I'm back from a contractor who plants rice for several dozen farms. He runs his own machines and repairs them in his own workshop. Skilled drivers are scarce, so he wants a ride-on, self-steering rice transplanter that plants eight rows. We would build 400 a year, as a middle-priced product.

**Planting**
- Rows are 300 mm apart. Mats are 280 x 580 mm and come in 300 x 600 mm trays. He wants at least 20 mats on board.
- It should plant at 1.5 m/s with hills 160 mm apart, at a depth set between 25 and 45 mm.
- Passes must join within 50 mm. If guidance drops out, the driver must be able to carry on straight by hand.
- Field edges are rarely a multiple of eight rows. He wants to shut off rows two at a time, and have them come back in step with the rest.
- It must place up to 60 kg of granular fertilizer per 1,000 m² beside the rows, carry 80 kg, and smooth headland ruts as it goes.

**Ground**
- The mud is 110 to 230 mm deep over a hard pan that tilts up to 4 degrees sideways.
- It crosses rounded bunds 300 mm high, and must turn straight into the next pass.

**Machine**
- Empty mass is at most 1,000 kg, so that it doesn't bog down.
- His shed door is 2.5 m high. On a trailer the road limit is 2.55 m wide; parts may come off for that.
- Anything a foot can reach must carry 1,000 N.
- Electrics are 12 V. One button must stop everything.
- Mud and water get everywhere. Daily checks should need no tools.

We are a farm machinery maker. We can't cut bevel gears ourselves, and assembly hands are short in the season.

# The design

### Wheels between the rows, body above the bunds

Eight rows at 300 mm lie 150, 450, 750 and 1,050 mm from the middle. A track of 1,200 mm puts each wheel midway between two rows. A 900 mm track would run on the 450 mm rows. The rear paddles are 110 mm wide, which leaves 95 mm to the nearest row.

A transaxle set level with the front wheel centres, 325 mm up, would have its underside only about 250 mm off the ground, and would catch on a 300 mm bund once the front wheels are over it. I raise both axles to 560 mm and bring the drive down beside the wheels, through bevel pairs at the front and spur gears at the rear. Apart from the drive cases beside the wheels, the lowest pieces are then the steering joints, at about 440 mm.

We can't cut bevel gears, so one bought pair of 20 and 30 teeth serves all six places; at the rear its pinion is one piece with the shaft. One sand-cast iron case serves them too, at 2,400 castings a year.

Laden with mats, fertilizer and driver, the machine weighs about 1,215 kg, and up to 1,315 with front weights. If mud drag is 0.3 of the weight, it then needs 3.9 kN, or 5.8 kW at 1.5 m/s. Each rear side clutch passes 350 N m, and 58/17 in the final drive makes that 1,190 N m. The rear clutches therefore slip only at 2 x 1,190 / 0.475 = 5.0 kN, before the front wheels help. One bevel pair carries both rear wheels: at that slip 700 N m on its 90 mm wheel, or 15.6 kN on teeth 18 mm wide. Its maker's rating must cover that, or the rear needs a larger pair and case; its life is then to be tested. A 16 kW diesel leaves room for planting, hydraulics and charging.

### Turning into the next pass

The next pass lies 2.4 m over, so the turning radius at the rear axle must stay under 1.2 m. At full lock the inner wheel stands at 59 degrees: 1,080 / tan 59 + 440 gives about 1.09 m. Oil releases the inner rear clutch in the turn.

Say 1 kN of uneven drag acts on one front wheel, 160 mm outside its kingpin. That is 160 N m there, and at the pitman arm about 220 straight ahead and 285 at full lock. At its rated torque the motor gives at most 5 x 48/17 x 15 = 212 N m, so the hydraulic booster must add the rest. The steering wheel stays geared to the road wheels, so the driver can take over. Side markers scratch a line 2,400 mm from the middle for him to follow. Swinging one takes about 10 N m of its motor's 30.

Guidance comes from a corrected satellite receiver with an inertial sensor. It needs open sky over the racks, and its top stands at 2,512 mm, too high for the shed. The bow that carries it therefore folds forward.

### Keeping the planter on the mud

A planter on a single arm would tip its claws as it rises. Parallel links 650 mm long keep it upright over 698 mm of travel, down to mud about 95 mm deep.

Planter and mats weigh about 300 kg, an estimate. With the links level they ask 300 x 9.81 x 0.65 = 1.9 kN m, where the 40 mm cylinder gives 3.2 at 140 bar. At the top its lever shrinks to 125 mm and it gives 2.2, against 1.6 needed. At 160 bar it pushes 20 kN, 76 mm from one side plate on a 380 mm span, which bends the 30 mm pin to 460 MPa. Hence 42CrMo4 pins, quenched and tempered to a yield point of 750 MPa; plain C45 would yield.

The planter rolls 5 degrees each way. With the platform at the end of its stroke, about 160 kg sits 140 mm off centre, or 220 N m. The actuator gives 1,500 N x 0.37 m = 555 N m.

Five rotationally moulded HDPE floats hang on one rock shaft. A hand lever swings it 9.5 degrees on 190 mm arms, which moves the planting depth by 31 mm. A toothed rotor ahead of the floats smooths the ruts.

### Nine hills a second in each row

1.5 m/s at 160 mm is 9.4 hills a second. A crank with one claw would have to turn at 560 rpm and shake badly. A rotor with two arms needs 281 rpm, and the drive is rated at 310.

Five elliptical gears in each rotor rock the arms so that the claws pick from the mat and enter the mud steeply. That makes 16,000 gears a year, enough for pressing and sintering, which gives the oval teeth at no extra work. Rotor and chain cases are die-cast aluminium with main walls of 3 to 3.5 mm and drafted sides. The planting arms are thick round their bores, where pressure casting would leave pores, so they are gravity die-cast in A356. The claws are laser-cut 420 stainless, hardened, and held by two screws each, as they will wear.

The planting clutch slips at 80 N m on the line shaft. On a 16-tooth sprocket that pulls 3.3 kN, about a fifth of the first, duplex chain's breaking load. If one case takes it all, its single chain sees over a third.

The platform holds two mats in each of eight lanes. A self-reversing screw shuttles it 280 mm in 20 picks, and belts then step the mats down. Two four-tier racks hold eight more.

### Shutting off two rows and getting them back in step

A friction clutch could re-engage at any angle, and its claws would then plant out of line with the others. I use a sliding sleeve with two dogs in each planting case. It engages only every half turn, and with two arms on a rotor either position is right. A solenoid pushes a bolt into the sleeve's way. A ramp on the sleeve rides up the bolt and draws the dogs apart, and a wall then holds the rotors with their claws clear. The drive does the work, so the solenoid stays small.

If all 80 N m falls on one case, each dog carries 80 / (2 x 0.017) = 2.35 kN on 6 x 4 mm, or 98 MPa. The sleeve is case-hardened 16MnCr5. Small electric clutches on the feed rollers stop the same lanes, so the mats don't pile up.

### Fertilizer

Eight meters sit under four hoppers. At 60 kg per 1,000 m² and 1.5 m/s each must give 27 g/s. A roller holds 46 g a turn, so it runs at 35 rpm of the motor's 60. Air carries the granules down hoses to openers 38 mm beside each row.

### Frame, skins and wiring

The frame is box section, sawn, drilled in jigs and welded, with two 80 x 40 x 4 rails. Bearers lie under the trodden floors. Deck, hood, steps and hoppers are injection moulded: the moulds are dear for 400 a year, but the pieces come out ready to screw on, which saves scarce hands.

Leads to the planter cross the upper link in slack loops. The stop button drops the valves and relays: the engine and drives stop and the brake springs on.

### Assembly and repair

Axles are built on the transaxle and the welded frame is lowered over them. The planter is built on a bench and hitched on two pins. Its chain cases are threaded onto the line shaft from the right end, leftmost first. The hood comes off with four wing screws and the battery cover with two.

### Check against the brief

- **Rows, mats, trays:** met, with 24 mats.
- **Speed and spacing:** the drives are rated at 1.66 m/s and 310 rpm, which gives 1.5 m/s only while the wheels slip under a tenth. Slip in mud is to be measured, and the transaxle geared faster if it is more; planting quality at that pace is to be tested.
- **Depth:** 20 to 50 mm intended; the zero is to be set and tested in mud.
- **Joining within 50 mm:** to be tested.
- **Hand steering:** provided; straightness to be tested.
- **Row shut-off in pairs:** met, but rows stop and start only at 60 rpm or less, which is 0.32 m/s at 160 mm. Fertilizer keeps flowing to stopped rows, so overlaps get a double dose: a hand slide in each hopper's floor must shut off its pair, and is to be tested for jamming.
- **Fertilizer:** metering rate met, its carriage by air to be tested; four 28 litre hoppers hold about 100 kg.
- **Rut smoothing:** to be tested.
- **Mud depth:** met for reach, from about 95 mm to the knuckle cases at 261 mm; grip in the deepest mud is to be tested.
- **Side tilt:** met, 5 degrees.
- **Bunds:** clearance met on firm ground when crossed square; crossing out of deep mud, where the wheels stand lower, and balance with the planter raised are to be tested. Out of 230 mm of mud the crest stands 530 mm above the pan and the steering joints only 440, so it can ground: may he lay ramps there? The pull up a bund must be worked out from its slope, as the 3.9 kN holds for level mud only; if it passes the rear clutches' 5.0 and the front wheels can't add the rest, the clutches and their bevel pair must be stronger. On the 1,080 mm wheelbase the 530 mm climb tilts the machine about 29 degrees. Front weights must keep it from tipping back, sized before anyone rides it from axle loads weighed level and tilted, with the planter raised, its platform and the hoppers full and the racks empty; they eat into the 100 kg left for mass.
- **Turning:** met on geometry. The outer wheel turns to 46 degrees where about 35 would roll freely, so the tyres scrub; the turn in deep mud is to be tested.
- **Mass:** 900 kg estimated without front weights, to be weighed.
- **Shed door:** met, 2,220 mm folded, and about 2.4 m at the marker wheels if the planter is left fully raised; it must then be level, as 5 degrees of roll would lift one marker to the lintel.
- **Road width:** met only when stripped, at 2,492 mm with the platform centred. Marker rods, sighting rods, guards and both pick-off rail halves must come off, and the claws' bite is then set again. This is the design's most awkward point.
- **1,000 N underfoot:** to be tested on steps, deck, rear body and boarding steps. Midway on the lower step, the four ribs without the plate's help would see about 45 MPa.
- **12 V:** met for voltage, but not for supply: planting draws about 39 A of the alternator's 40, and a hot alternator gives less. Stopped rows take it to about 43, and the battery gives the rest. The engine needs a larger alternator.
- **Stop button:** provided; to be tested.
- **Mud and water:** the wheel shafts, chain cases and rotors have seals, but the kingpin and hitch swivels have none and the feed screw is open; life to be tested. Each swivel must get a lip seal and the screw a bellows, for which room is to be found.
- **Daily checks without tools:** met for engine and battery. The transaxle's oil level has no check in the model yet; it needs a dipstick or sight glass within reach.
- **Repair:** to replace a row clutch in one of the two inner cases, the outer case beside it must first come off the line shaft.
- **Price:** not costed; the large moulds are the main risk, so this must be done before they are ordered.

I haven't yet drawn the weights, slides, seals, bellows, larger alternator and transaxle oil check into the model that follows. All of them hold up its release.

design.py (build123d, millimetres) builds the pieces and their assembly, and ends with product, the parts list, where each made piece names the folder of its shop programs. Its other words: bodies: what moves as one, the first standing still; joins: how the copies of a body hold; joints: a tree, each at 0 in the pose drawn; stops: copies that meet at the end of a range; loops: pins that close a linkage; couples: gears, screws, belts and cables; followers: pushed along until they touch; rolls: how it runs on the floor; springs: their two ends; cables: drawn only; order: each copy with the way it comes from, and how far; show: about six seconds of the product at work; along: threaded on before the wire is fixed; carries: the load of its use; yearly: how many are made in a year; spec: the ratings, loads, sizes and flows of such a product; drives: what moves each axis; tools: tool points with their payload; tolerances: datums, sizes and fits that matter, by piece. Part 1 of 6:

FILE: design.py
"""Self-steering eight-row rice transplanter. x: the machine's left, y: rearward, z: up from the hard pan; origin under the front axle."""
from collections import defaultdict, namedtuple
from contextlib import contextmanager
from functools import cache, partial, wraps
from math import acos, asin, atan2, copysign, cos, degrees, dist, hypot, pi, radians, sin, sqrt, tan

from build123d import *


Bent = namedtuple("Bent", "d wall radius points")  # a tube or rod, by the corners of its centre line
Fold = namedtuple("Fold", "middle t z0 z1")  # sheet bent along z, by the corners of its middle line
Hole = namedtuple("Hole", "at along d depth kind")  # kind: clear, pin, peg (a blind pin hole), tap or blind
Gear = namedtuple("Gear", "module teeth backlash")
Key = namedtuple("Key", "w h length floor top")  # the floor of its seat and the top of its keyway, from the axis
SIDES = ((1, "left"), (-1, "right"))
PITCH = {4: 0.7, 5: 0.8, 6: 1, 8: 1.25, 10: 1.5, 12: 1.75}
HEXAGON = {4: (7, 2.8, 3.2), 5: (8, 3.5, 4.7), 6: (10, 4, 5.2), 8: (13, 5.3, 6.8), 10: (16, 6.4, 8.4), 12: (18, 7.5, 10.8)}  # across flats, head, nut
CLEAR = {4: 4.5, 5: 5.5, 6: 6.6, 8: 9, 10: 11, 12: 13.5}
SLEEVES, RIVET_NUTS = {6: 11, 8: 14, 10: 16, 12: 22}, {5: (7, 19), 6: (9, 22)}  # outside diameter; diameter and length
BOLT_LENGTHS = (8, 10, 12, 16, 20, 25, 30, 35, 40, 45, 50, 55, 60, 65, 70, 80, 90, 100)
SCREW_LENGTHS = (9.5, 13, 16, 19, 25, 32, 38, 45, 50)
PIN_POSITION, PIN_SLIP = 0.04, 0.04  # pins that locate a cover: the zone of their holes, and their play in the cover
BEARINGS = {6003: (17, 35, 10), 6005: (25, 47, 12), 6205: (25, 52, 15), 6207: (35, 72, 17), 6805: (25, 37, 7), 6902: (15, 28, 7)}
TAPER_W, TAPER_CONE_W, TAPER_CUP_W, TAPER_RACE, TAPER_ANGLE = 16.25, 15, 13, 46, 14  # 30205 to ISO 355

# Running gear
TRACK, WHEELBASE, FRONT_R, REAR_R = 1200, 1080, 325, 475
FRONT_RIM, REAR_RIM, REAR_RIM_WALL = (224, 70, 4), (420, 40, 30), 2.5  # outside radius, width, depth
REAR_PLATE_R, SPOKE_D, SPOKE_ROOT = 210, 28, 70
FRONT_DISC_T, REAR_PLATE_T = 8, 10
FRONT_HUB_PIN = 16  # from the wheel's middle, near the shaft's free end
SHAFT_GROOVE, SHAFT_GROOVE_W, SHAFT_CLIP_T = 23.9, 1.3, 1.2  # DIN 471 for a shaft of 25
FLANGE_PIN_D, FLANGE_PIN_L = 10, 24
AXLE_Z, KINGPIN_X, SHAFT_D = 560, 440, 25
CASE_D, CASE_BORE, BRANCH_BORE, CASE_HALF, CASE_PCD, FLANGE_T = 128, 96, 95, 66, 112, 10  # one bevel case serves all six bevel pairs
BEVEL_NOSE, BEVEL_PIN, BEVEL_BACK, BEVEL_RATIO = 21, 52.5, 61, 1.5  # from the apex
SLEEVE_SEAT, SLEEVE_L, PINION_END = 93, 112, 223
TRANSAXLE_HALF, PROPELLER_L = 150, 445
FINAL_PINION, FINAL_WHEEL = Gear(4, 17, 0.2), Gear(4, 58, 0.2)
FINAL_CENTRES = FINAL_WHEEL.module * (FINAL_PINION.teeth + FINAL_WHEEL.teeth) / 2
FINAL_X, FINAL_ROOM, FINAL_PAD, FINAL_BOSS, FINAL_EAR = 475, 22, 45, 52, 12
CROSS_Y = WHEELBASE - sqrt(FINAL_CENTRES**2 - (AXLE_Z - REAR_R) ** 2)
FINAL_PIN, FINAL_HUB_END = 25, 36  # the pinion is pinned outboard of its teeth, where the side shaft isn't bent
REAR_TUBE, REAR_LUG_T, REAR_LUG_YS = (76, 64), 12, (600, 650, 880, 930)
CLUTCH_L, CLUTCH_SPLIT, CLUTCH_KEY_AT = 130, 62, 34  # the side clutch, where its hubs meet, and their keys from there
REAR_HOUSING_L = FINAL_X - FINAL_PAD - CASE_HALF - CLUTCH_L
WHEEL_KEY, CLUTCH_KEY = Key(10, 8, 40, 12.5, 20.8), Key(8, 7, 50, 8.5, 15.8)  # DIN 6885 for shafts of 35 and 25
CRANK, INPUT, BELT_X = (-490, 700, 50), (100, 660, 60), 180  # y, z and radius of the pulleys
MOUNTS = [(x, y) for x in (235, -235) for y in (-620, -360)]
RADIATOR_Y, RADIATOR_HALF, RADIATOR_CORE, RADIATOR_TANK = -378, 160, (72, 352), 28  # the core's foot and head over the frame rail

# Steering
COLUMN_FOOT, COLUMN_TILT, COLUMN_L, STEERING_RATIO = (0, -225, 800), 12, 590, 15
PITMAN, PITMAN_Z, PITMAN_LOCK = (18, 170), 470, 37
STEERING_ARM = (20, 130)
SECTOR_R, SECTOR_HALF = 41, 30  # the gearbox's sector meets its case at full lock
MOTOR_PINION, COLUMN_GEAR = Gear(2, 17, 0.1), Gear(2, 48, 0.1)
MOTOR_OFFSET = MOTOR_PINION.teeth + COLUMN_GEAR.teeth
MOTOR_PLATE, JACKET = (170, 178), (212, 545)  # from and to, along the column
JACKET_D, POST_CIRCLE, POST_ANGLES = 32, 62, (60, 180, 300)

# Frame and body
RAIL_X, RAIL_Y, RAIL_Z, BEAM_Z, UPPER_Z = 300, (-760, 960), 726, 786, 986
RACK_YS, STEP_YS, UPPER_YS, MAST_Y = (-680, -300), (-100, 400), (570, 930), 810
RACK_HALF, BEAM_HALF, STEP_RAIL_X, SEAT_X = 832, 680, 970, 170
FLOOR_YS, WALK_XS, LANDING_XS = (35, 140, 245), (410, 530), (400, 510)  # bearers under all that is trodden on
DECK_Z, SKIRT, REAR_DECK_Z, PANEL = 810, 112, 1010, 4
BEAM_WALL = 2  # the side frames' stubs slide into the beams
# height over the deck, half width, front, rear, fullness
HOOD_ROWS = [(0, 338, -838, 0, 3), (90, 333, -818, -10, 3), (230, 320, -768, -30, 2.7), (335, 300, -705, -50, 2.6), (385, 255, -662, -70, 2.4),
             (415, 200, -638, -215, 2.4), (470, 160, -584, -275, 2.4), (545, 125, -500, -305, 2.4), (585, 70, -440, -335, 2.3), (590, 20, -400, -370, 2)]
HOOD_WALL, HOOD_SEAM, DASH_H, TAPE, TRIM_T = 4.2, (-390, 27), 376, 0.2, 2.5  # the seam: y at the deck, lean
CONTROLLER, FUSE_BOX, PEDAL_XS, LAMP_LEAD = Pos(0, -75, DECK_Z), (-228, 380), (-400, -485), (200, -680, 290)
HOOD_FEET, COVER_FEET = [(335, -680), (360, -480)], [(358, -300), (308, -100)]

# Racks and arch
POST_X, POST_D, POST_TOP, SHELF_Z, SHELF_PITCH, SHELF_TILT, TIERS = 620, 34, 1665, 1075, 185, 6, 4
SHELF, SHELF_IN, SHELF_ARM_D, RACK_TIE_Z = (356, 630), 24, 16, 930  # 302 clear, for the standard seedling tray of 300 x 600
FOLD_Z, FOLD_CLAMP, FOLD_RANGE, BOW_Z, BOW_X = 2140, 62, 110, 2410, 580.8

# Fertilizer unit
HOPPER_Y, HOPPER_Z, HOPPER_PITCH, HOPPER_H = 1005, 1200, 425, 285
HOPPER_XS = [(k - 1.5) * HOPPER_PITCH for k in range(4)]
GATE_RELIEF = 16  # a hole in the tray clears the stub of each hopper's gate
METER_XS = [(k - 3.5) * HOPPER_PITCH / 2 for k in range(8)]
METER_DROP, NOZZLE_DROP, DUCT_Y, METER_BOLT = 33, 102, -90, 56
METER_R, METER_HALF, METER_CELLS = 25, 34.7, 12  # 46 g a turn: up to 90 kg on 10 ares at full speed
LEG_XS, LEG_BOLT_X, LEG_BOLT_YS = (638, -602), 620, (885, 1010)

# Lift
LINK_FOOT, LINK_RISE, LINK_L, LINK_DROOP, LIFT_RANGE = (890, 650), 200, 650, 20, (-10, 55)  # the floats reach down to mud 95 deep
PIN_D, PIN_GROOVE, PIVOT_D = 30, 28.6, 40  # at relief pressure the cylinder's 20 kN bend a pin to 460 MPa
LINK_X, MAST_X, CYLINDER_X, CYLINDER_AT = 160, 185, 114, 440
TUBE_HALF, SHIM_T, CYLINDER_SHUT, CYLINDER_STROKE = MAST_X - 1.5, 3, 380, 200
LINK_RUN = (LINK_L * cos(radians(LINK_DROOP)), -LINK_L * sin(radians(LINK_DROOP)))
HITCH = (LINK_FOOT[0] + LINK_RUN[0], LINK_FOOT[1] + LINK_RUN[1])
ROD_EYE = (LINK_FOOT[0] + LINK_RUN[0] * CYLINDER_AT / LINK_L, LINK_FOOT[1] + LINK_RISE + LINK_RUN[1] * CYLINDER_AT / LINK_L)

# Planter
ROWS, ROW_PITCH, SLOPE_ANGLE = 8, 300, 55
ROW_XS = [(k - (ROWS - 1) / 2) * ROW_PITCH for k in range(ROWS)]
SCREW, PLANTER_BEAM, FEED_X = (1740, 490), (1840, 410), -150
HITCH_FACE = SCREW[0] - CASE_HALF - SLEEVE_SEAT - FLANGE_T
CARDAN_REAR = (1490, SCREW[1])
CARDAN_FRONT = (CARDAN_REAR[0] - LINK_RUN[0], CARDAN_REAR[1] - LINK_RUN[1])
ROLL_PINS, ROLL_Z, ROLL_RANGE = (120, 475), 860, 5
CHAIN_PITCH, SPROCKET_TEETH = 9.525, 16  # 06B, in even lengths without a cranked link
SPROCKET_R = CHAIN_PITCH / 2 / sin(pi / SPROCKET_TEETH)
PLANT_CENTRES, FEED_CENTRES, LEVEL_CENTRES = 45 * CHAIN_PITCH, 19 * CHAIN_PITCH, 13 * CHAIN_PITCH
LINE = (SCREW[0], SCREW[1] - FEED_CENTRES)
LEVEL_DROOP, LEVEL_SWING = 21, 7  # the rotor swings about the line shaft, from 9 over the floats' soles to 19 under them
LEVELLER = (LINE[0] - LEVEL_CENTRES * cos(radians(LEVEL_DROOP)), LINE[1] - LEVEL_CENTRES * sin(radians(LEVEL_DROOP)))
SEGMENT_L, SEGMENTS, LEVEL_R, LEVEL_HEX, LEVEL_SPACER = 78, (6, 7), 75, 17, 10  # segments a side: inside and outside the hanger
ROTOR_Z, CASE_XS = 360, [k * ROW_PITCH for k in (1, 3, -1, -3)]
ROTOR = (LINE[0] + sqrt(PLANT_CENTRES**2 - (ROTOR_Z - LINE[1]) ** 2), ROTOR_Z)
CHAIN_ROOM, CHAIN_BOSS, EAR_V, EAR_T, EAR_IN = 14, 34, 44, 6, 40
CHAIN_WALL, TENSIONER_SEAT = (31.5, 35), 32.5  # from the case's middle line
# A dog clutch in each planting case stops its two rows. Places are along the line shaft, from the chain's middle to the machine's right
BELL_L, BELL_BORE, BELL_WALL = 58, 61, 3.5  # the clutch's half of the case is so much deeper
DOG_D, DOG_H, DOG_ANGLE, DOG_PIN, DOG_LIFT = 40, 4, 88, 63, 5  # two dogs a side, as a rotor has two arms, so it comes back in time
JAW_D, JAW_BORE, JAW_L, JAW_DEPTH, JAW_LAP, JAW_PLAY = 33, 26, 15, 12, 6, 0.2  # three jaws tie the sliding sleeve to the sprocket
SPROCKET_HUB, CLUTCH_BUSH = (38, 7), (28, 20)  # diameter and spring seat; diameter and length
LUG_R, LUG_HALF, LUG_FLOOR, LUG_RAMP, LUG_WALL, LUG_CORNER = 28, 13, 17, 8, 7, 4.5  # the sleeve's cam: the height of its ramp, and the wall that ends it
STOP_BOLT_D, STOP_STROKE, STOP_TURN = 10, 7, 205
SOLENOID_FACE, SOLENOID_NOSE, SOLENOID_BOLT = 39, 18, 28  # its seat from the shaft, its spigot, and its bolts from its axis
BUSH_AT, SLEEVE_SEAT_Z = 0.5 - CHAIN_ROOM, SPROCKET_HUB[1] + 2 * JAW_L - JAW_LAP
DOG_Z, STOP_BOLT_Z = SLEEVE_SEAT_Z + CLUTCH_BUSH[1], SLEEVE_SEAT_Z + LUG_RAMP - DOG_LIFT + STOP_BOLT_D / 2
ROW_MODULE_X, ROW_MODULE_EAR, ROW_LEAD_Z = 200, 62, 452
LEVEL_HANGER_X = CHAIN_ROOM + 12 + 2 * LEVEL_SPACER + SEGMENTS[0] * SEGMENT_L
# Five elliptical gears, each on a focus, rock the arms through 57 degrees
ROTOR_GEAR, ECCENTRIC, GEAR_W = Gear(2, 22, 0.17), 2.75, 16
GEAR_STEP = ROTOR_GEAR.module * ROTOR_GEAR.teeth
ROTOR_W, ROTOR_ROOM, ROTOR_HUB, ROTOR_PIN, DRAG_SEAT = 108, 8.3, 26, 19, 9.3
ROTOR_EARS = [(u, v) for u in (GEAR_STEP, -GEAR_STEP) for v in (39, -39)]
ROTOR_ANGLE, ARM_ANGLE, CLAW_REACH, CLAW_TILT = 40, -28, 140, 6  # above the forward level
PUSH, CAM_R, CAM_RISE, CAM_DROP = 15, 25.5, 110, 81  # the cam's turn in the arm: it cocks the rod in half a turn, and lets it go at the bottom
CAM_COLLAR, CAM_BORE, CAM_PEG, SLIDE_HALF, SLIDE_NOSE = (52, 5), 15.5, 15, 4, 12.5
NOSE_L, BUSH_L, BUFFER_L, SPRING_SEAT, SPRING_COCKED = 96, 10, 9, 32, 27
BUFFER_GIVE, SLIDE_ROOM = 1.5, 59.5  # how far the rod may run on into its buffer, and the arm's bore round the slide
CLAW_SCREWS = (38, 58)
PICK_OFF, BITE_SHIFT = (ROTOR[0] - 162, ROTOR_Z + 45), (-7, 4)  # the lower edge of the mats; the claws bite 12 deep, or 19 to 8 as the rail is set
PLATFORM_HALF, LANE_S, PLATFORM_L = ROWS * ROW_PITCH / 2, (29, 1030), 1190
STROKE, SCREW_LEAD, SHUTTLE_AT, NUT_X = 280, 28, -112, 305  # 20 picks a stroke, without change gears
SLIDE_SS, MIDDLE_S, ROLLER_SS, ROLLER_N, ROLLER_D, CRADLE_H = (66, 800), 385, (130, 260), -20, 32, 39.5
# Each roller section of the mat feed has a clutch on the feed shaft: the rotor pair that it serves, its lanes, where the section starts, and its way
FEED_SECTIONS = [(3, (2,), -557, 1), (4, (0, 1), -625, -1), (3, (3,), -257, 1), (1, (4, 5), 20, 1), (2, (6, 7), 625, 1)]
FEED_SHAFT_D, LANE_CLUTCH_L, LANE_SPIGOT, LANE_FOOT, LANE_ROLLER_L, IDLER_L = 12, 33, 20, 12, 204, 588
UPRIGHT_XS, UPRIGHT_N, RETAINER = (530, 1000), -60, (58, 450)
LEVER_X, LEVER_REST, LEVER_SWING, LEVER_PIN = -336, 31, 44, 45
FLOAT_PIVOT, FLOAT_TOP, FLOAT_H, OPENER = (2090, 268), -33, 40, (112, -135)
FLOAT_HANG, FLOAT_RISE, FLOAT_ARM_X = 6, 3, 20  # nose down from level when out of the mud, and nose up on a ridge
ROCK_SHAFT, DEPTH_RANGE = (1900, 278), (-3.5, 6)  # one lever sets all floats, for a planting depth of 20 to 50
DEPTH_LEVER_X, DEPTH_LEVER_ANGLE, DEPTH_CLAMP = 104, 145, 210
MARKER_FOOT, MARKER_DOWN, MARKER_UP = (1060, -145, 200), -2, 83  # across, off and up the platform
MARKER_END = 85  # the upper end switch stops the rod short of the blower
MARKER_WHEEL, MARKER_TUBE_END, MARKER_KNEE = (1353, -360, 270), 870, (1230, -140, 200)  # the rod slides in its tube, and is set to mark 2400 from the middle

STEEL, C45, ALLOY, GROUND, STAINLESS, IRON = "mild steel S235", "steel C45", "alloy steel 42CrMo4", "hardened shaft steel", "stainless steel 304", "cast iron"
EXTRUDED, SHEET_ALU, DIE_CAST, SINTERED, S355 = "aluminium 6063-T6", "aluminium 5052-H32", "aluminium A380", "sintered steel", "structural steel S355"
BLACK, WHITE, RED, ZINC = "#1d1e20 paint", "#eceef0 paint", "#b3202c paint", "zinc steel"
BLACK_PLASTIC, WHITE_PLASTIC, RED_PLASTIC, GREY_PLASTIC, YELLOW_PLASTIC = "#202226 plastic", "#f0f1f3 plastic", "#b3202c plastic", "#686c74 plastic", "#e6b422 plastic"

X, Y, Z = Vector(1, 0, 0), Vector(0, 1, 0), Vector(0, 0, 1)
CUT, KEEP = Mode.SUBTRACT, Mode.INTERSECT
SIDE_VIEW = Location(Plane.YZ)  # a flat piece drawn in y and z
SLOPE = Pos(0, *PICK_OFF) * Rot(90 - SLOPE_ANGLE, 0, 0)  # x across, y off the platform (n), z up its slope (s)
COLUMN = Pos(COLUMN_FOOT) * Rot(-COLUMN_TILT, 0, 0)
SCREW_N, SCREW_S = tuple((SLOPE.inverse() * Pos(0, *SCREW)).position)[1:]
CASE_RISE = degrees(atan2(ROTOR[1] - LINE[1], ROTOR[0] - LINE[0]))


# ---------------------------------------------------------------- Features

def polar(r, angle):
    return r * cos(radians(angle)), r * sin(radians(angle))


def spot(place, *point):
    return (place * Pos(*point)).position


def aim(place, way):
    return spot(place, *way) - place.position


def along(origin, axis, x=None):
    """A place whose z lies along the axis."""
    return Location(Plane(origin, x or (X if abs(axis.Y) > 0.1 else Y), axis))


def eased(points, radii, closed=False):
    """Lines through the points, with an arc of its radius at each corner."""
    points, corners = [Vector(p) for p in points], []
    for k, (p, r) in enumerate(zip(points, radii)):
        if not r or not closed and k in (0, len(points) - 1):
            corners.append([p])
            continue
        a, b = (points[k - 1] - p).normalized(), (points[(k + 1) % len(points)] - p).normalized()
        half = acos(a.dot(b)) / 2
        corners.append([p + a * r / tan(half), p + (a + b).normalized() * (r / sin(half) - r), p + b * r / tan(half)])
    edges = []
    for k, corner in enumerate(corners):
        if (closed or k) and (corners[k - 1][-1] - corner[0]).length > 1e-6:
            edges.append(Edge.make_line(corners[k - 1][-1], corner[0]))
        if len(corner) == 3:
            edges.append(Edge.make_three_point_arc(*corner))
    return edges


def outline(*corners):
    """A face through corners (x, y) or (x, y, radius)."""
    if sum(a[0] * b[1] - a[1] * b[0] for a, b in zip(corners, corners[1:] + corners[:1])) < 0:
        corners = corners[::-1]
    return Face(Wire(eased([c[:2] for c in corners], [c[2] if len(c) > 2 else 0 for c in corners], True)))


def symmetric(*half):
    return outline(*half, *[(-c[0], *c[1:]) for c in half[::-1]])


def oblong(x0, x1, y0, y1, r=0):
    return outline((x0, y0, r), (x1, y0, r), (x1, y1, r), (x0, y1, r))


def disc(d, x=0, y=0):
    return Face(Wire.make_circle(d / 2, Plane(origin=(x, y, 0))))


def hexagon(flats):
    return outline(*[polar(flats / sqrt(3), 60 * k) for k in range(6)])


def belted(r0, r1, centres, x=0):
    """The face inside a band round two circles."""
    angle = degrees(acos((r0 - r1) / centres))
    (ax, ay), (bx, by) = polar(r0, angle), polar(r1, angle)
    ax, bx = ax + x, bx + x + centres
    return Face(Wire([Edge.make_three_point_arc((ax, ay), (x - r0, 0), (ax, -ay)), Edge.make_line((ax, -ay), (bx, -by)),
                      Edge.make_three_point_arc((bx, -by), (x + centres + r1, 0), (bx, by)), Edge.make_line((bx, by), (ax, ay))]))


def arc_slot(radius, start, sweep, width):
    with BuildSketch() as slot:
        SlotArc(Edge.make_three_point_arc(*[polar(radius, start + sweep * k / 2) for k in range(3)]), width)
    return slot.face()


def toothed(gear, turn=0, hobbed=False, oval=1):
    """A 20 degree involute gear with a tooth on +x, turned on by so many teeth. An oval one is narrower along y."""
    pitch_r = gear.module * gear.teeth / 2
    base, root, tip = pitch_r * cos(radians(20)), pitch_r - 1.25 * gear.module, pitch_r + gear.module

    def flank(r, k, side, fillet=0):
        involute = [tan(a) - a for a in (radians(20), acos(min(1, base / r)))]
        half = (pi * gear.module / 2 - gear.backlash) / 2 / pitch_r + involute[0] - involute[1] + fillet * gear.module / r
        x, y = polar(r, 360 * (k + turn) / gear.teeth + side * degrees(half))
        return x, y * oval

    edges, foot = [], 0.39 * (hobbed and base > root + gear.module / 2)
    for k in range(gear.teeth):
        for side in (-1, 1):
            edges.append(Edge.make_three_point_arc(*[flank(r, k, side) for r in (max(base, root), pitch_r, tip)]))
            if foot:
                edges.append(Edge.make_three_point_arc(flank(root, k, side, foot), flank(root + 0.2 * gear.module, k, side, 0.1), flank(base, k, side)))
            elif base > root:
                edges.append(Edge.make_line(flank(root, k, side), flank(base, k, side)))
        edges += [Edge.make_line(flank(tip, k, -1), flank(tip, k, 1)), Edge.make_line(flank(root, k, 1, foot), flank(root, k + 1, -1, foot))]
    return Face(Wire(edges))


def prism(face, z0, z1, draft=0):
    """The face drawn from z0 to z1, narrowing by the draft."""
    way = Vector(0, 0, abs(z1 - z0))
    solid = Solid.extrude_taper(face, way, draft) if draft else Solid.extrude(face, way)
    return Pos(0, 0, z0) * (solid if z1 > z0 else solid.mirror(Plane.XY))


def pad(face, z0, z1, mode=Mode.ADD, draft=0, on=Location()):
    add(on * prism(face, z0, z1, draft), mode=mode)


def block(x0, x1, y0, y1, z0, z1, r=0, mode=Mode.ADD, on=Location()):
    """A box with all its edges rounded to r."""
    solid = prism(oblong(x0, x1, y0, y1), min(z0, z1), max(z0, z1))
    add(on * (solid.fillet(r, solid.edges()) if r else solid), mode=mode)


def rod(d, a, b, mode=Mode.ADD, draft=0):
    way = Vector(b) - Vector(a)
    plane = Plane(Vector(a), z_dir=way)
    add(Solid.make_cone(d / 2, d / 2 - way.length * tan(radians(draft)), way.length, plane) if draft else Solid.make_cylinder(d / 2, way.length, plane), mode=mode)


def boss(d, z0, z1, x=0, y=0, mode=Mode.ADD, draft=0):
    rod(d, (x, y, z0), (x, y, z1), mode, draft)


def seats(table):
    """Bores (x, y, diameter, depth) from the joint face."""
    for x, y, d, depth in table:
        boss(d, 0, depth, x, y, CUT)


def slipping(pins):
    """The cover's bores for pins that are tight in the case."""
    return [(x, y, d + PIN_SLIP, depth) for x, y, d, depth in pins]


def turned(*profile):
    """A solid of revolution through (diameter, z) or (diameter, z, chamfer)."""
    points, corners = [Vector(p[0] / 2, p[1]) for p in profile], []
    for k, p in enumerate(points):
        near = (points[k - 1], points[(k + 1) % len(points)])
        corners += [p + (q - p).normalized() * profile[k][2] for q in near] if len(profile[k]) > 2 else [p]
    with BuildPart() as part:
        with BuildSketch(Plane.XZ):
            add(outline(*[(c.X, c.Y) for c in corners]))
        revolve(axis=Axis.Z)
    return part.part


def plate(face, thickness, *windows):
    """A flat piece, or a length of one section, standing on z = 0."""
    with BuildPart() as part:
        with BuildSketch():
            add(face)
            if windows:
                add(list(windows), mode=CUT)
        extrude(amount=thickness, dir=Z)
    return part.part


def ring(d, bore, length):
    return plate(disc(d), length, disc(bore))


def box_tube(w, h, wall, length):
    return plate(oblong(-w / 2, w / 2, -h / 2, h / 2, wall + 1), length, oblong(wall - w / 2, w / 2 - wall, wall - h / 2, h / 2 - wall, 1))


def shaft(d, z0, z1):
    return turned((0, z0), (d, z0, 1), (d, z1, 1), (0, z1))


def bent(tube):
    edges = eased(tube.points, [tube.radius] * len(tube.points))
    with BuildPart() as part:
        with BuildSketch(Plane(edges[0] @ 0, z_dir=edges[0] % 0)):
            Circle(tube.d / 2)
            if tube.wall:
                Circle(tube.d / 2 - tube.wall, mode=CUT)
        sweep(path=Wire(edges))
    return part.part


def folded(fold):
    """The inner radius is 1.25 t."""
    middle, t, z0, z1 = fold
    points = [Vector(p) for p in middle]
    normals = [Z.cross(b - a).normalized() for a, b in zip(points, points[1:])]
    sides = []
    for side in (1, -1):
        sides.append([])
        for p, a, b in zip(points, normals[:1] + normals, normals + normals[-1:]):
            q, turn = p + (a + b) * (side * t / 2 / (1 + a.dot(b))), a.cross(b).Z * side
            sides[-1].append((q.X, q.Y, 0 if abs(turn) < 1e-6 else t * (1.25 if turn > 0 else 2.25)))
    with BuildPart() as part:
        pad(outline(*sides[0], *sides[1][::-1]), z0, z1)
    return part.part


def drilled(blank, holes):
    """The blank with the holes of its bolts, screws and pins."""
    if not holes:
        return blank
    tools = []
    for hole in holes:
        plane = Plane(hole.at - hole.along * 0.2, z_dir=hole.along)
        if hole.kind == "blind":
            core, thread = hole.d - PITCH[hole.d], hole.depth + 0.2
            floor = thread + 1.6 * PITCH[hole.d]
            tools.append(plane * turned((0, 0), (hole.d, 0), (hole.d, thread), (core, thread), (core, floor), (0, floor + 0.3 * core)).solid())
        elif hole.kind == "peg":
            tools.append(plane * turned((0, 0), (hole.d, 0), (hole.d, hole.depth + 0.4), (0, hole.depth + 0.4 + 0.3 * hole.d)).solid())
        else:
            tools.append(Solid.make_cylinder(hole.d / 2, hole.depth + 0.4, plane))
    with BuildPart() as part:
        add(blank)
        add(tools, mode=CUT)
    return part.part


# ---------------------------------------------------------------- The list of pieces

PIECES, MAKERS, HOLES = {}, {}, defaultdict(list)


def listed(name, entry, blank):
    """Enters a piece in the list. Its function gives it with the holes that its fastenings ask for."""
    @cache
    @wraps(blank)
    def make():
        return drilled(make.blank(), HOLES[name])

    make.blank, make.title, make.entry, make.holes = cache(blank), name, entry, HOLES[name]
    PIECES[name], MAKERS[name] = entry, make
    return make


def title(function):
    return function.__name__[5:].replace("_", " ").capitalize()


def made(material, finish, **more):
    return lambda blank: listed(title(blank), dict(folder=blank.__name__[5:], material=material, finish=finish, **more), blank)


def bought(name, material, finish, grams, **more):
    return lambda blank: listed(title(blank), dict(bought=name, material=material, finish=finish, grams=grams, **more), blank)


# ---------------------------------------------------------------- Standard parts

def hexagon_bolt(d, length):
    with BuildPart() as part:
        pad(hexagon(HEXAGON[d][0]), 0, HEXAGON[d][1])
        boss(d, 0, -length)
    return part.part


def hexagon_nut(d):
    return plate(hexagon(HEXAGON[d][0]), HEXAGON[d][2], disc(d))


def lock_nut(d):
    flats, _, h = HEXAGON[d]
    with BuildPart() as part:
        add(hexagon_nut(d))
        add(turned((d, h), (flats - 1, h), (0.8 * flats, h + 0.3 * d), (d, h + 0.3 * d)))
    return part.part


def thin_nut(d):
    return plate(hexagon(HEXAGON[d][0]), d / 2, disc(d))


def rivet_nut(d):  # without the bulge that setting gives it
    outside, length = RIVET_NUTS[d]
    return turned((0, -length), (outside, -length, 0.5), (outside, 0), (d, 0), (d, 2 - length), (0, 2 - length))


def tapping_screw(d, length):
    return turned((0, -length), (0.2 * d, -length), (d, 0.8 * d - length), (d, 0), (1.9 * d, 0), (1.9 * d, 0.48 * d), (1.25 * d, 0.83 * d), (0, 0.83 * d))


def bearing_ring(number, outer):
    bore, d, width = BEARINGS[number]
    split = bore + 0.32 * (d - bore)
    if number == 6207:  # the row of balls as a bead on the inner ring
        edge, gap = (d, 0.06) if outer else (bore - 0.012, 0)
        return turned((edge, 0), *[(split + 2 * gap + rise, z) for rise, z in ((0, 0), (0, 4 - gap), (12, 4 - gap), (12, 13 + gap), (0, 13 + gap), (0, width))], (edge, width))
    return ring(d, split + 0.1, width) if outer else ring(split, bore - 0.012, width)  # tight on its shaft


def circlip(groove, d, t):
    return plate(disc(d), t, disc(groove), oblong(0, d, -2, 2))


@bought("shoulder screw 12 x 16, M10, ISO 7379", "steel", "blackened steel", 38, threads=[{"male": True, "d": 10, "pitch": 1.5, "from": [0, 0, 0], "to": [0, 0, -12]}])
def make_shoulder_screw():
    with BuildPart() as part:
        add(turned((0, -12), (10, -12, 0.8), (10, 0), (11.97, 0), (11.97, 16), (18, 16), (18, 25, 0.8), (0, 25)))
        pad(hexagon(6), 20, 25, CUT)
    return part.part


@bought("wing screw DIN 316 M6 x 20", STAINLESS, "stainless steel", 11, threads=[{"male": True, "d": 6, "pitch": 1, "from": [0, 0, 0], "to": [0, 0, -20]}])
def make_wing_screw():
    with BuildPart() as part:
        add(turned((0, -20), (6, -20, 0.6), (6, 0), (13, 0), (10, 8), (0, 8)))
        pad(symmetric((5, 1), (17, 8, 4), (12, 18, 4), (2, 7)), -1.2, 1.2, on=SIDE_VIEW)
    return part.part


@bought("shaft circlip DIN 471 25 x 1.2", "spring steel", "blackened steel", 2, flexible=True)
def make_wheel_circlip():
    """Leads a front wheel's inward thrust into the cap's bearing, past the bevel teeth."""
    return circlip(SHAFT_GROOVE, 31, SHAFT_CLIP_T)


@bought("shaft circlip DIN 471 30 x 1.5", "spring steel", "blackened steel", 3, flexible=True)
def make_pin_circlip():
    return circlip(PIN_GROOVE, 36, 1.5)


@bought("shaft circlip DIN 471 65 x 2.5", "spring steel", "blackened steel", 20, flexible=True)
def make_sleeve_circlip():
    return circlip(62, 74, 2.5)


@bought("rotary shaft seal 25 x 42 x 7, type AS, nbr", "rubber", "black rubber", 13)
def make_axle_seal():
    return ring(42, SHAFT_D, 7)


@bought("cassette mud seal 35 x 62 x 10, nbr", "rubber", "black rubber", 45)
def make_mud_seal():
    return ring(62, 35, 10)


@bought("rotary shaft seal 25 x 32 x 4, nbr", "rubber", "black rubber", 3)
def make_rotor_seal():
    return ring(32, 25, 4)


@bought("rotary shaft seal 52 x 60 x 4, nbr", "rubber", "black rubber", 6)
def make_arm_seal():
    return ring(ARM_SEAL[0], CAM_COLLAR[0], ARM_SEAL[1])


# ---------------------------------------------------------------- Axles and wheels
# Gear and chain cases are packed with grease, and shut with liquid gasket on their machined faces

TRANSAXLE = ("hydromechanical transaxle gearbox 16 kW with hydrostatic motor, CAN speed servo 12 V 5 A sprung to neutral, differential, spring-applied wet brake, oil pump, "
             "valve block, hill-spacing gears and torque-limiting planting clutch")


@bought(TRANSAXLE, "aluminium", "#3a3c40 paint", 78000)
def make_transaxle_case():
    with BuildPart() as part:
        block(-125, 125, -78, 330, 492, 756, 25)
        rod(CASE_D, (-TRANSAXLE_HALF, 0, AXLE_Z), (TRANSAXLE_HALF, 0, AXLE_Z))
        block(100, 172, 70, 200, 600, 735, 10)  # hydrostatic unit
        block(-200, -100, 110, 260, 620, 730, 8)  # oil pump and valve block
        for y in (90, 170, 250):
            block(-131, 131, y, y + 8, 488, 760, 3)
        for s, _ in SIDES:
            block(s * 50, s * 66, 300, 380, 700, 764)
            block(s * 50, s * 100, 368, 380, 740, 802)
            rod(CASE_BORE, (s * (TRANSAXLE_HALF - 6), 0, AXLE_Z), (s * TRANSAXLE_HALF, 0, AXLE_Z), CUT)
        block(-100, 100, -55, 300, 505, 742, 12, CUT)
        rod(25.1, (-TRANSAXLE_HALF, 0, AXLE_Z), (TRANSAXLE_HALF, 0, AXLE_Z), CUT)
        rod(25.1, (0, *INPUT[:2]), (175, *INPUT[:2]), CUT)
        for z in (AXLE_Z, CARDAN_FRONT[1]):
            rod(25.1, (0, 290, z), (0, 331, z), CUT)
    return part.part


@bought(TRANSAXLE, "steel", "steel", 2200)
def make_transaxle_half_shaft():
    end = KINGPIN_X - 31
    return turned((0, 13.5), (25, 13.5), (25, 85), (70, 85), (70, 99.8), (25, 99.8), (25, end, 1), (0, end))


@bought(TRANSAXLE, "steel", "steel", 3500)
def make_transaxle_rear_output():
    return turned((0, -10), (25, -10), (25, 85), (98, 85), (98, 115), (25, 115), (25, 290), (34, 290), (34, 299.8), (25, 299.8), (25, 380, 1), (0, 380))


@bought(TRANSAXLE, "steel", "steel", 900)
def make_transaxle_planter_output():
    return turned((0, 230), (34, 230), (34, 299.8), (25, 299.8), (25, 380, 1), (0, 380))


def pulley_rim(r):  # two V grooves, drawn as one flat groove
    return [(2 * r + 16, BELT_X - 2), (2 * r + 16, BELT_X), (2 * r, BELT_X + 3), (2 * r, BELT_X + 31), (2 * r + 16, BELT_X + 34), (2 * r + 16, BELT_X + 36), (0, BELT_X + 36)]


@bought(TRANSAXLE, "steel", "steel", 3500)
def make_transaxle_input():
    return turned((0, -10), (100, -10), (100, 10), (25, 10), (25, 90), (34, 90), (34, 99.8), (25, 99.8), (25, 172.2), (44, 172.2), (44, BELT_X - 2), *pulley_rim(INPUT[2]))


# The shop has no bevel generator: the pairs are bought matched, and drawn as their pitch cones
BEVEL_SET = "spiral bevel reducer set, module 3, 20 and 30 teeth, case-hardened, bore or stem 25"


def pinion_head(bore, back):
    return [(bore, 30.5), (40, 30.5), (60, 45.5), (57, 48), (40, 48), (40, back - 1), (32, back - 1), (32, back), (SHAFT_D, back)]


@bought(BEVEL_SET, "steel", "blackened steel", 300)
def make_bevel_pinion():
    return turned(*pinion_head(SHAFT_D, BEVEL_BACK))


TAPER_BACK = CASE_HALF + FLANGE_T - TAPER_W
TAPER_BEARING = "tapered roller bearing 30205, 25 x 52 x 16.25"


@bought(BEVEL_SET, "steel", "blackened steel", 1020)
def make_stem_pinion():
    """Drives both rear wheels, and is one piece with its shaft."""
    return turned(*pinion_head(0, TAPER_BACK), (SHAFT_D, PINION_END, 1), (0, PINION_END))


def taper_race(end, gap=0.0):
    """The cup's raceway, from its wide mouth."""
    mouth = TAPER_W - TAPER_CUP_W
    return [(TAPER_RACE + gap - 2 * (z - mouth) * tan(radians(TAPER_ANGLE)), z) for z in (mouth, end)]


@bought(TAPER_BEARING, "steel", "steel", 100)
def make_taper_bearing_inner():
    bore = SHAFT_D - 0.012  # tight on its shaft
    return turned((bore, 0), (TAPER_RACE, 0), *taper_race(TAPER_CONE_W), (bore, TAPER_CONE_W))


@bought(TAPER_BEARING, "steel", "steel", 50)
def make_taper_bearing_outer():
    d = BEARINGS[6205][1]
    return turned((d, TAPER_W - TAPER_CUP_W), *taper_race(TAPER_W, 0.1), (d, TAPER_W))


@bought(BEVEL_SET, "steel", "blackened steel", 650)
def make_bevel_wheel():
    return turned((25, 20.5), (60, 20.5), (90, 30.5), (86, 35), (40, 35), (40, BEVEL_BACK - 1), (32, BEVEL_BACK - 1), (32, BEVEL_BACK), (25, BEVEL_BACK))


@made(IRON, BLACK)
def make_bevel_case():
    with BuildPart() as part:
        rod(CASE_D, -X * CASE_HALF, X * CASE_HALF)
        rod(CASE_D - 1, Y * 0, Y * CASE_HALF)
        rod(CASE_BORE, -X * CASE_HALF, X * CASE_HALF, CUT)
        rod(BRANCH_BORE, Y * 0, Y * CASE_HALF, CUT)  # passes the bevel wheel, 93.3 over its teeth
        rod(CASE_BORE, Y * (CASE_HALF - 8), Y * CASE_HALF, CUT)
    return part.part


SEAT_D = 51.98  # N7 for a 6205
SPIGOT = [(SEAT_D, -5, 0.5), (CASE_BORE - 0.06, -5, 0.8), (CASE_BORE - 0.06, 0), (CASE_D, 0, 0.5), (CASE_D, FLANGE_T, 0.5)]


@made(STEEL, BLACK)
def make_bearing_flange():
    return turned(*SPIGOT, (63.6, FLANGE_T), (63.6, 22, 1), (42, 22, 0.5), (42, 10), (SEAT_D, 10))


@made(STEEL, BLACK)
def make_bearing_cap():
    return turned(*SPIGOT, (64, FLANGE_T), (64, 17, 2), (0, 17), (0, 12), (42, 12), (42, 10), (SEAT_D, 10))


@made(C45, BLACK)
def make_swivel_sleeve():
    groove = SLEEVE_SEAT + 13.2
    return turned(*SPIGOT, (82, FLANGE_T), (82, 18, 0.5), (64.92, 18), (64.92, groove), (62, groove), (62, groove + 2.65), (64.92, groove + 2.65), (64.92, SLEEVE_L, 1),
                  (SEAT_D, SLEEVE_L, 0.5), (SEAT_D, SLEEVE_SEAT), (42, SLEEVE_SEAT), (42, 10), (SEAT_D, 10))


@made(STEEL, BLACK)
def make_swivel_collar():
    return turned((70, -3, 0.5), (CASE_BORE - 0.06, -3, 0.8), *SPIGOT[2:], (84, FLANGE_T), (84, 83, 0.5), (70, 83, 0.5))


@bought("flanged bronze bush 65 x 70 x 88", "phosphor bronze", "bronze", 420)
def make_swivel_bush():
    return turned((65, -3), (70, -3), (70, 83), (82, 83), (82, 84.9), (65, 84.9))


@made(STEEL, BLACK)
def make_front_axle_tube():
    return ring(70, 64, KINGPIN_X - CASE_HALF - TRANSAXLE_HALF - 2 * FLANGE_T)


@made(S355, BLACK)
def make_rear_axle_tube():
    return ring(*REAR_TUBE, REAR_HOUSING_L - 2 * FLANGE_T)


@made(STEEL, BLACK)
def make_front_axle_lug():
    return plate(symmetric((50, -50, 45), (62, 196, 12)), 10, disc(70.4))


@made(S355, BLACK)
def make_rear_axle_lug():
    """Its nose is the axle's torque arm: at the peak wheel torque a bolt takes 7.3 kN, which friction holds."""
    nose, top = REAR_LUG_YS[0] - 24 - CROSS_Y, RAIL_Z + 22 - AXLE_Z
    return plate(outline((56, -56, 50), (56, 40, 30), (5, top, 12), (nose, top, 12), (nose, top - 46, 12), (-130, 95, 100), (-48, -56, 50)), REAR_LUG_T,
                 disc(REAR_TUBE[0] + 0.4), disc(34, LINK_FOOT[0] - CROSS_Y, LINK_FOOT[1] - AXLE_Z))


@made(GROUND, "steel")
def make_kingpin_shaft():
    return shaft(SHAFT_D, BEVEL_NOSE, AXLE_Z - FRONT_R - 31)


@made(GROUND, "steel")
def make_front_wheel_shaft():
    inner, outer, wall = -CASE_HALF - FLANGE_T, TRACK / 2 - KINGPIN_X + 12, SHAFT_GROOVE_W - BEVEL_BACK
    return turned((0, inner), (SHAFT_D, inner, 1), (SHAFT_D, -BEVEL_BACK), (SHAFT_GROOVE, -BEVEL_BACK), (SHAFT_GROOVE, wall), (SHAFT_D, wall), (SHAFT_D, outer, 1), (0, outer))


@made(GROUND, "steel")
def make_pinion_shaft():
    return shaft(SHAFT_D, 31, PINION_END)


def key_plan(key, tight=0.0):
    half = (key.w - tight) / 2
    return oblong(-half, half, -key.length / 2, key.length / 2, half)


def key_seat(key):
    return key_plan(key, 0.03)  # P9


def parallel_key(key):
    with BuildPart() as part:
        pad(key_plan(key), key.floor, key.floor + key.h, on=SIDE_VIEW)
    return part.part


def keyed_shaft(d, z0, z1, key, places):
    with BuildPart() as part:
        add(shaft(d, z0, z1))
        for where in places:
            pad(key_seat(key), key.floor, key.top, CUT, on=where * SIDE_VIEW)
    return part.part


def keyed_hub(hub, key, turns=(0,)):
    box = hub.bounding_box()
    with BuildPart() as part:
        add(hub)
        for turn in turns:
            block(0, key.top, -key.w / 2, key.w / 2, box.min.Z - 1, box.max.Z + 1, mode=CUT, on=Rot(0, 0, turn))
    return part.part


CLUTCH_X = CASE_HALF + CLUTCH_SPLIT
CROSS_KEYS, SIDE_KEY = [s * (CLUTCH_X - CLUTCH_KEY_AT) for s, _ in SIDES], CLUTCH_X + CLUTCH_KEY_AT


@made(GROUND, "steel")
def make_cross_shaft():
    return keyed_shaft(SHAFT_D, 4 - CLUTCH_X, CLUTCH_X - 4, CLUTCH_KEY, [Pos(0, 0, z) for z in CROSS_KEYS])


@made(GROUND, "steel")
def make_side_shaft():
    return keyed_shaft(SHAFT_D, CLUTCH_X + 4, FINAL_X + FINAL_HUB_END, CLUTCH_KEY, [Pos(0, 0, SIDE_KEY)])


@bought("parallel key DIN 6885 A 8 x 7 x 50", "steel", "steel", 21)
def make_clutch_key():
    return parallel_key(CLUTCH_KEY)


# Past 20 degrees of steering, oil opens the clutch inside the turn, and that rear wheel rolls free. Both are drawn shut
SIDE_CLUTCH = "flanged multi-disc side clutch 350 N m with its own bearings, spring-applied, released by oil at 30 bar, keyed bores 25"


@bought(SIDE_CLUTCH, "cast iron", BLACK, 2700)
def make_side_clutch_housing():
    with BuildPart() as part:
        add(turned((44.1, -5), *SPIGOT[1:], (88, FLANGE_T), (88, CLUTCH_L - 12), (CASE_D, CLUTCH_L - 12, 0.5), (CASE_D, CLUTCH_L, 0.5), (CASE_BORE, CLUTCH_L, 0.5), (CASE_BORE, CLUTCH_L - 6),
                   (44.1, CLUTCH_L - 6), (44.1, CLUTCH_SPLIT + 30.2), (76, CLUTCH_SPLIT + 30.2), (76, CLUTCH_SPLIT - 30.2), (44.1, CLUTCH_SPLIT - 30.2)))
        rod(18, (-42, 0, CLUTCH_SPLIT), (-52, 0, CLUTCH_SPLIT))  # oil port
    return part.part


def clutch_hub(length):
    """With its half of the disc pack, which ends on z = 0."""
    return keyed_hub(turned((SHAFT_D + 0.03, 0), (74, 0), (74, 30), (44, 30), (44, length), (SHAFT_D + 0.03, length, 0.8)), CLUTCH_KEY)

@bought(SIDE_CLUTCH, "steel", "steel", 1100)
def make_side_clutch_input():
    return clutch_hub(CLUTCH_SPLIT + 5)


@bought(SIDE_CLUTCH, "steel", "steel", 1100)
def make_side_clutch_output():
    return clutch_hub(CLUTCH_L - CLUTCH_SPLIT - 6)


@made(S355, BLACK)
def make_propeller_shaft():
    return ring(32, 25.6, PROPELLER_L)


FINAL_EARS = [polar(143, a) for a in (90, 150, 210, 270)] + [(FINAL_CENTRES + 5, s * 86) for s, _ in SIDES]
SPOT_D, SPOT_Z = 20, FINAL_EAR - 1.5  # spot faces under the cover's bolts
FINAL_DOWELS = [(91, s * 115, 8, FINAL_EAR) for s, _ in SIDES]
FINAL_CASE_SEATS = [(0, 0, 72, FINAL_ROOM + 17), (0, 0, 60, FINAL_ROOM + 20), (FINAL_CENTRES, 0, CASE_BORE, FINAL_PAD), *FINAL_DOWELS]
FINAL_COVER_SEATS = [(0, 0, 72, FINAL_ROOM + 17), (0, 0, 62, FINAL_BOSS), *slipping(FINAL_DOWELS)]


def final_casting(inner):
    with BuildPart() as part:
        pad(belted(132, 68, FINAL_CENTRES), 0, FINAL_ROOM + 7, draft=3)
        fillet(part.edges().group_by(Axis.Z)[-1], 3)
        for x, y, *_ in FINAL_EARS + FINAL_DOWELS:
            boss(34, 0, FINAL_EAR, x, y, draft=3)
        boss(92, FINAL_ROOM, FINAL_BOSS - 3 * inner, draft=3)
        boss(CASE_D + 3 if inner else 92, FINAL_ROOM, FINAL_PAD, FINAL_CENTRES, draft=3)
        if not inner:
            boss(74, FINAL_ROOM, FINAL_PAD - 7, FINAL_CENTRES, mode=CUT, draft=3)
        pad(belted(125, 61, FINAL_CENTRES), 0, FINAL_ROOM, CUT, draft=3)
    return part.part


@made(IRON, BLACK)
def make_final_case():
    with BuildPart() as part:
        add(final_casting(True))
        seats(FINAL_CASE_SEATS)
    return part.part


@made(IRON, BLACK)
def make_final_cover():
    with BuildPart() as part:
        add(final_casting(False))
        seats(FINAL_COVER_SEATS)
        for x, y in FINAL_EARS:
            boss(SPOT_D, SPOT_Z, FINAL_EAR, x, y, CUT)
    return part.part


def gear_blank(gear, width, hub, z0, z1, bore):
    tip = gear.module * (gear.teeth + 2)
    upper = [(hub, width / 2), (hub, z1, 0.5)] if z1 > width / 2 else []
    return turned((bore, z0, 0.5), (hub, z0, 0.5), (hub, -width / 2), (tip, -width / 2), (tip, width / 2), *upper, (bore, z1, 0.5))


def spur_gear(gear, width, hub, z0, z1, bore):
    with BuildPart() as part:
        pad(toothed(gear, hobbed=True), -width / 2, width / 2)
        boss(bore + 2, z0, z1, mode=CUT)
        add(turned((bore, z0, 0.5), (hub, z0, 0.5), (hub, z1, 0.5), (bore, z1, 0.5)))
    return part.part


# gear, face width, hub diameter, hub from and to, bore
FINAL_PINION_SIZES, FINAL_WHEEL_SIZES = (FINAL_PINION, 28, 40, -40, FINAL_HUB_END, SHAFT_D), (FINAL_WHEEL, 24, 46, -FINAL_ROOM, FINAL_ROOM, 34.94)
MOTOR_PINION_SIZES, COLUMN_GEAR_SIZES = (MOTOR_PINION, 14, 24, -19, 7, 12), (COLUMN_GEAR, 12, 30, -19, 6, 16)
FINAL_BOSS_D, WHEEL_KEY_TURNS = 70, (0, 180)  # only the last 1 of the hub is turned down, to touch the bearings' inner rings


@made(ALLOY, "steel")
def make_final_pinion():
    return spur_gear(*FINAL_PINION_SIZES)


def final_wheel_boss():
    return Pos(0, 0, 1 - FINAL_ROOM) * ring(FINAL_BOSS_D, 40, 2 * FINAL_ROOM - 2)


@made(ALLOY, "steel")
def make_final_wheel():
    """Shrunk on 0.06 tight, which holds 1,400 N m; two keys back that up."""
    with BuildPart() as part:
        add(spur_gear(*FINAL_WHEEL_SIZES))
        add(final_wheel_boss())
    return keyed_hub(part.part, WHEEL_KEY, WHEEL_KEY_TURNS)


@bought("parallel key DIN 6885 A 10 x 8 x 40", "steel", "steel", 24)
def make_wheel_key():
    return parallel_key(WHEEL_KEY)


@made(GROUND, "steel")
def make_rear_wheel_shaft():
    return keyed_shaft(35, -FINAL_ROOM - 17, TRACK / 2 - FINAL_X - 4, WHEEL_KEY, [Rot(0, 0, turn) for turn in WHEEL_KEY_TURNS])


def wheel_hub(d, bore, length):
    """The disc lies on z = 0."""
    return turned((bore + 0.1, -length, 1), (d, -length, 1), (d, 0), (d - 6, 0), (d - 6, 12, 1), (bore + 0.1, 12, 1))


@made(STEEL, "#3d3a36 paint")
def make_front_hub():
    return wheel_hub(50, SHAFT_D, 66)


@made(STEEL, BLACK)
def make_rear_hub():
    return wheel_hub(60, 35, 46)


@made(STEEL, "#3d3a36 paint")
def make_front_disc():
    return plate(disc(2 * (FRONT_RIM[0] - FRONT_RIM[2]) - 0.2), FRONT_DISC_T, disc(44.3), *[disc(40, *polar(150, 90 * k)) for k in range(4)])


@made(STEEL, "#3d3a36 paint")
def make_front_rim():
    radius, width, t = FRONT_RIM
    return ring(2 * radius, 2 * (radius - t), width)


@made(S355, BLACK)
def make_rear_rim():
    """A rolled box section: 4 kN midway between two spokes bend it to 70 MPa."""
    (radius, width, depth), wall = REAR_RIM, REAR_RIM_WALL
    with BuildPart() as part:
        with BuildSketch(Plane.XZ):
            add(oblong(radius - depth, radius, 0, width, wall + 1))
            add(oblong(radius - depth + wall, radius - wall, wall, width - wall, 1), mode=CUT)
        revolve(axis=Axis.Z)
    return part.part


@made(S355, BLACK)
def make_spoke_plate():
    return plate(outline(*[(*polar(REAR_PLATE_R + 30, 120 * k), 30) for k in range(3)]), REAR_PLATE_T, disc(54.3))


@made(STEEL, BLACK)
def make_spoke():
    return ring(SPOKE_D, SPOKE_D - 6, REAR_RIM[0] - REAR_RIM[2] - SPOKE_ROOT - 0.3)


@bought("solid lugged paddy tyre 650 x 95, press-on", "rubber", "#2c2a28 rubber", 15500)
def make_front_tyre():
    bore, d = 2 * FRONT_RIM[0] - 1, 2 * FRONT_R
    with BuildPart() as part:
        add(turned((bore, -35), (bore + 60, -46, 12), (d - 56, -40, 20), (d - 56, 40, 20), (bore + 60, 46, 12), (bore, 35)))
        lug = prism(outline((FRONT_R - 70, -26), (FRONT_R, -7), (FRONT_R, 7), (FRONT_R - 70, 26)), -8, 48)
        add([Rot(0, 0, 15 * k) * Rot(180 * (k % 2), 0, 0) * lug for k in range(24)])
    return part.part


@bought("solid paddle tyre 950 x 50, press-on", "rubber", "#2c2a28 rubber", 9500)
def make_rear_tyre():
    bore, d = 2 * REAR_RIM[0] - 1, 2 * REAR_R
    with BuildPart() as part:
        add(turned((bore, -25, 4), (d - 40, -25, 12), (d - 40, 25, 12), (bore, 25, 4)))
        lug = prism(outline((REAR_R - 36, -24), (REAR_R, -8), (REAR_R, 8), (REAR_R - 36, 24)), -20, 20)
        paddle = prism(outline((REAR_R - 52, -12), (REAR_R - 8, -5), (REAR_R - 8, 5), (REAR_R - 52, 12)), -55, 55)
        add([Rot(0, 0, 15 * k) * (paddle if k % 2 else lug) for k in range(24)])
    return part.part


# ---------------------------------------------------------------- Frame

@made(STEEL, BLACK)
def make_frame_rail():
    return box_tube(40, 80, 4, RAIL_Y[1] - RAIL_Y[0])


@made(STEEL, BLACK)
def make_rack_beam():
    return box_tube(40, 40, 2, 2 * RACK_HALF - 10)


@made(S355, BLACK)
def make_step_beam():
    return box_tube(40, 40, BEAM_WALL, 2 * BEAM_HALF)


@made(S355, BLACK)
def make_upper_beam():
    return box_tube(40, 40, BEAM_WALL, 2 * BEAM_HALF)


@made(S355, BLACK)
def make_short_beam():
    return box_tube(40, 40, 2.5, 2 * RAIL_X + 40)


@made(S355, BLACK)
def make_upper_post():
    return box_tube(40, 40, 2.5, UPPER_Z - BEAM_Z)


@made(S355, BLACK)
def make_floor_bearer():
    return box_tube(20, 40, 2, 2 * BEAM_HALF - 60)


@made(STEEL, BLACK)
def make_walk_bearer():
    return box_tube(20, 40, 2, RACK_YS[1] - RACK_YS[0] - 40)


@made(STEEL, BLACK)
def make_landing_bearer():
    return box_tube(20, 40, 2, UPPER_YS[1] - UPPER_YS[0] - 40)


@made(STEEL, BLACK)
def make_hopper_bearer():
    return box_tube(30, 40, 2, UPPER_YS[1] - UPPER_YS[0] - 40)


@made(STEEL, BLACK)
def make_hopper_outrigger():
    return box_tube(30, 40, 2, LEG_BOLT_YS[1] - UPPER_YS[1])


@bought("steel spacer for M8, 22 x 4", STEEL, ZINC, 10)
def make_leg_spacer():
    """Lies in a hole of the rear body, so that the leg's bolt clamps no plastic."""
    return ring(22, CLEAR[8], PANEL)


@made(STEEL, BLACK)
def make_seat_rail():
    return box_tube(40, 40, 2.5, 260)


@made(S355, BLACK)
def make_mast_plate():
    face, top = MAST_Y + 20 - LINK_FOOT[0], UPPER_Z - 20 - LINK_FOOT[1]
    return plate(outline((-30, -32, 25), (32, -32, 25), (32, 170, 60), (60, top), (20, top), (face, 215, 20), (face, 90)), 10, disc(PIN_D + 0.3), disc(PIN_D + 0.3, 0, LINK_RISE))


@made(STEEL, BLACK)
def make_engine_bracket():
    """The engine slides in the slots to tension its belt."""
    return plate(oblong(-28, 80, -34, 34, 8), 8, oblong(-5.75, 5.75, -18, 18, 5.75))


RACK_BASE = Fold([(x, s * ((RACK_YS[1] - RACK_YS[0]) / 2 + 21.5)) for s in (-1, 1) for x in (-215, 1.5)[::-s]], 3, -36, 62)


@made(STEEL, WHITE)
def make_rack_base():
    return folded(RACK_BASE)


# ---------------------------------------------------------------- Engine and steering

ENGINE = "diesel engine, 3 cylinders, 0.9 l, 16 kW at 3200 rpm, with starter, 12 V 40 A alternator, air cleaner and silencer"


@bought(ENGINE, "cast iron", "#45484d paint", 98000)
def make_engine():
    y = CRANK[0]
    with BuildPart() as part:
        block(-170, 170, y - 115, y + 115, 630, 810, 20)  # crankcase
        block(-140, 140, y - 90, y + 90, 545, 660, 22)  # sump
        block(-160, 160, y - 75, y + 75, 790, 1010, 10)  # block and head
        block(-145, 145, y - 55, y + 55, 990, 1065, 20)  # rocker cover
        boss(40, 1060, 1080, 90, y)
        rod(220, (-160, y, CRANK[1]), (-200, y, CRANK[1]))  # flywheel housing
        rod(90, (-150, y - 116, 960), (130, y - 116, 960))  # silencer
        boss(32, 600, 960, -110, y - 138)
        rod(84, (50, y - 112, 856), (165, y - 112, 856))  # alternator
        rod(110, (-130, y + 122, 1010), (130, y + 122, 1010))  # air cleaner
        rod(76, (-165, y + 108, 850), (-20, y + 108, 850))  # starter
        block(20, 150, y + 60, y + 140, 815, 920, 8)  # injection pump with its stop solenoid
        for x, foot_y in MOUNTS:
            block(copysign(130, x), x + copysign(24, x), foot_y - 30, foot_y + 30, 716, 726)
        rod(40.1, (100, y, CRANK[1]), (171, y, CRANK[1]), CUT)
        rod(61, (99.8, y, CRANK[1]), (120.2, y, CRANK[1]), CUT)
    return part.part


@bought(ENGINE, "steel", "steel", 2000)
def make_engine_pulley():
    return turned((0, 100), (60, 100), (60, 120), (40, 120), (40, BELT_X - 2), *pulley_rim(CRANK[2]))


@bought("banded V-belt, two ribs XPA 1550", "rubber", "black rubber", 450)
def make_drive_belt():
    centres = dist(CRANK[:2], INPUT[:2])
    return plate(belted(CRANK[2] + 9, INPUT[2] + 9, centres), 28, belted(CRANK[2], INPUT[2], centres))


@bought("rubber buffer mount 50 x 30 M10, two tapped holes", "rubber", "black rubber", 130)
def make_engine_mount():
    return turned((0, 0), (50, 0), (50, 3), (45, 15), (50, 27), (50, 30), (0, 30))


@bought("radiator, core 320 x 280 x 48, with brushless fan 275, 12 V 80 W, and thermostat switch", "aluminium", BLACK, 8500)
def make_radiator():
    y, (foot, head) = RADIATOR_Y - CRANK[0], RADIATOR_CORE
    middle, top = (foot + head) / 2, head + RADIATOR_TANK
    with BuildPart() as part:
        block(38, 86, y - RADIATOR_HALF, y + RADIATOR_HALF, foot - 10, head + 10)
        for z in (foot - RADIATOR_TANK, head):
            block(36, 88, y - RADIATOR_HALF - 2, y + RADIATOR_HALF + 2, z, z + RADIATOR_TANK, 8)
        rod(275, (84, y, middle), (108, y, middle))
        rod(90, (108, y, middle), (126, y, middle))
        boss(34, top - 4, top + 13, 62, y)
        block(-18, 50, -90, 90, 0, 8)
        block(42, 50, y - RADIATOR_HALF + 10, 90, 0, foot - 10)
    return part.part


@bought("diesel tank 27 l with cap and level sender", "HDPE", BLACK_PLASTIC, 3500)
def make_fuel_tank():
    with BuildPart() as part:
        block(-270, 270, -92, 100, -30, 236, 25)
        block(-318, 318, -30, 60, 0, 8)
        boss(70, 220, 268, 215, 45)
    return part.part


STEERING_BOX = "power steering gearbox 15:1 with hydraulic booster, lock stops, angle sensor and pitman arm"


def sector(r, half):
    """It opens toward +y."""
    a, b, c = (polar(r, 90 + k * half) for k in (-1, 0, 1))
    return Face(Wire([Edge.make_line((0, 0), a), Edge.make_three_point_arc(a, b, c), Edge.make_line(c, (0, 0))]))
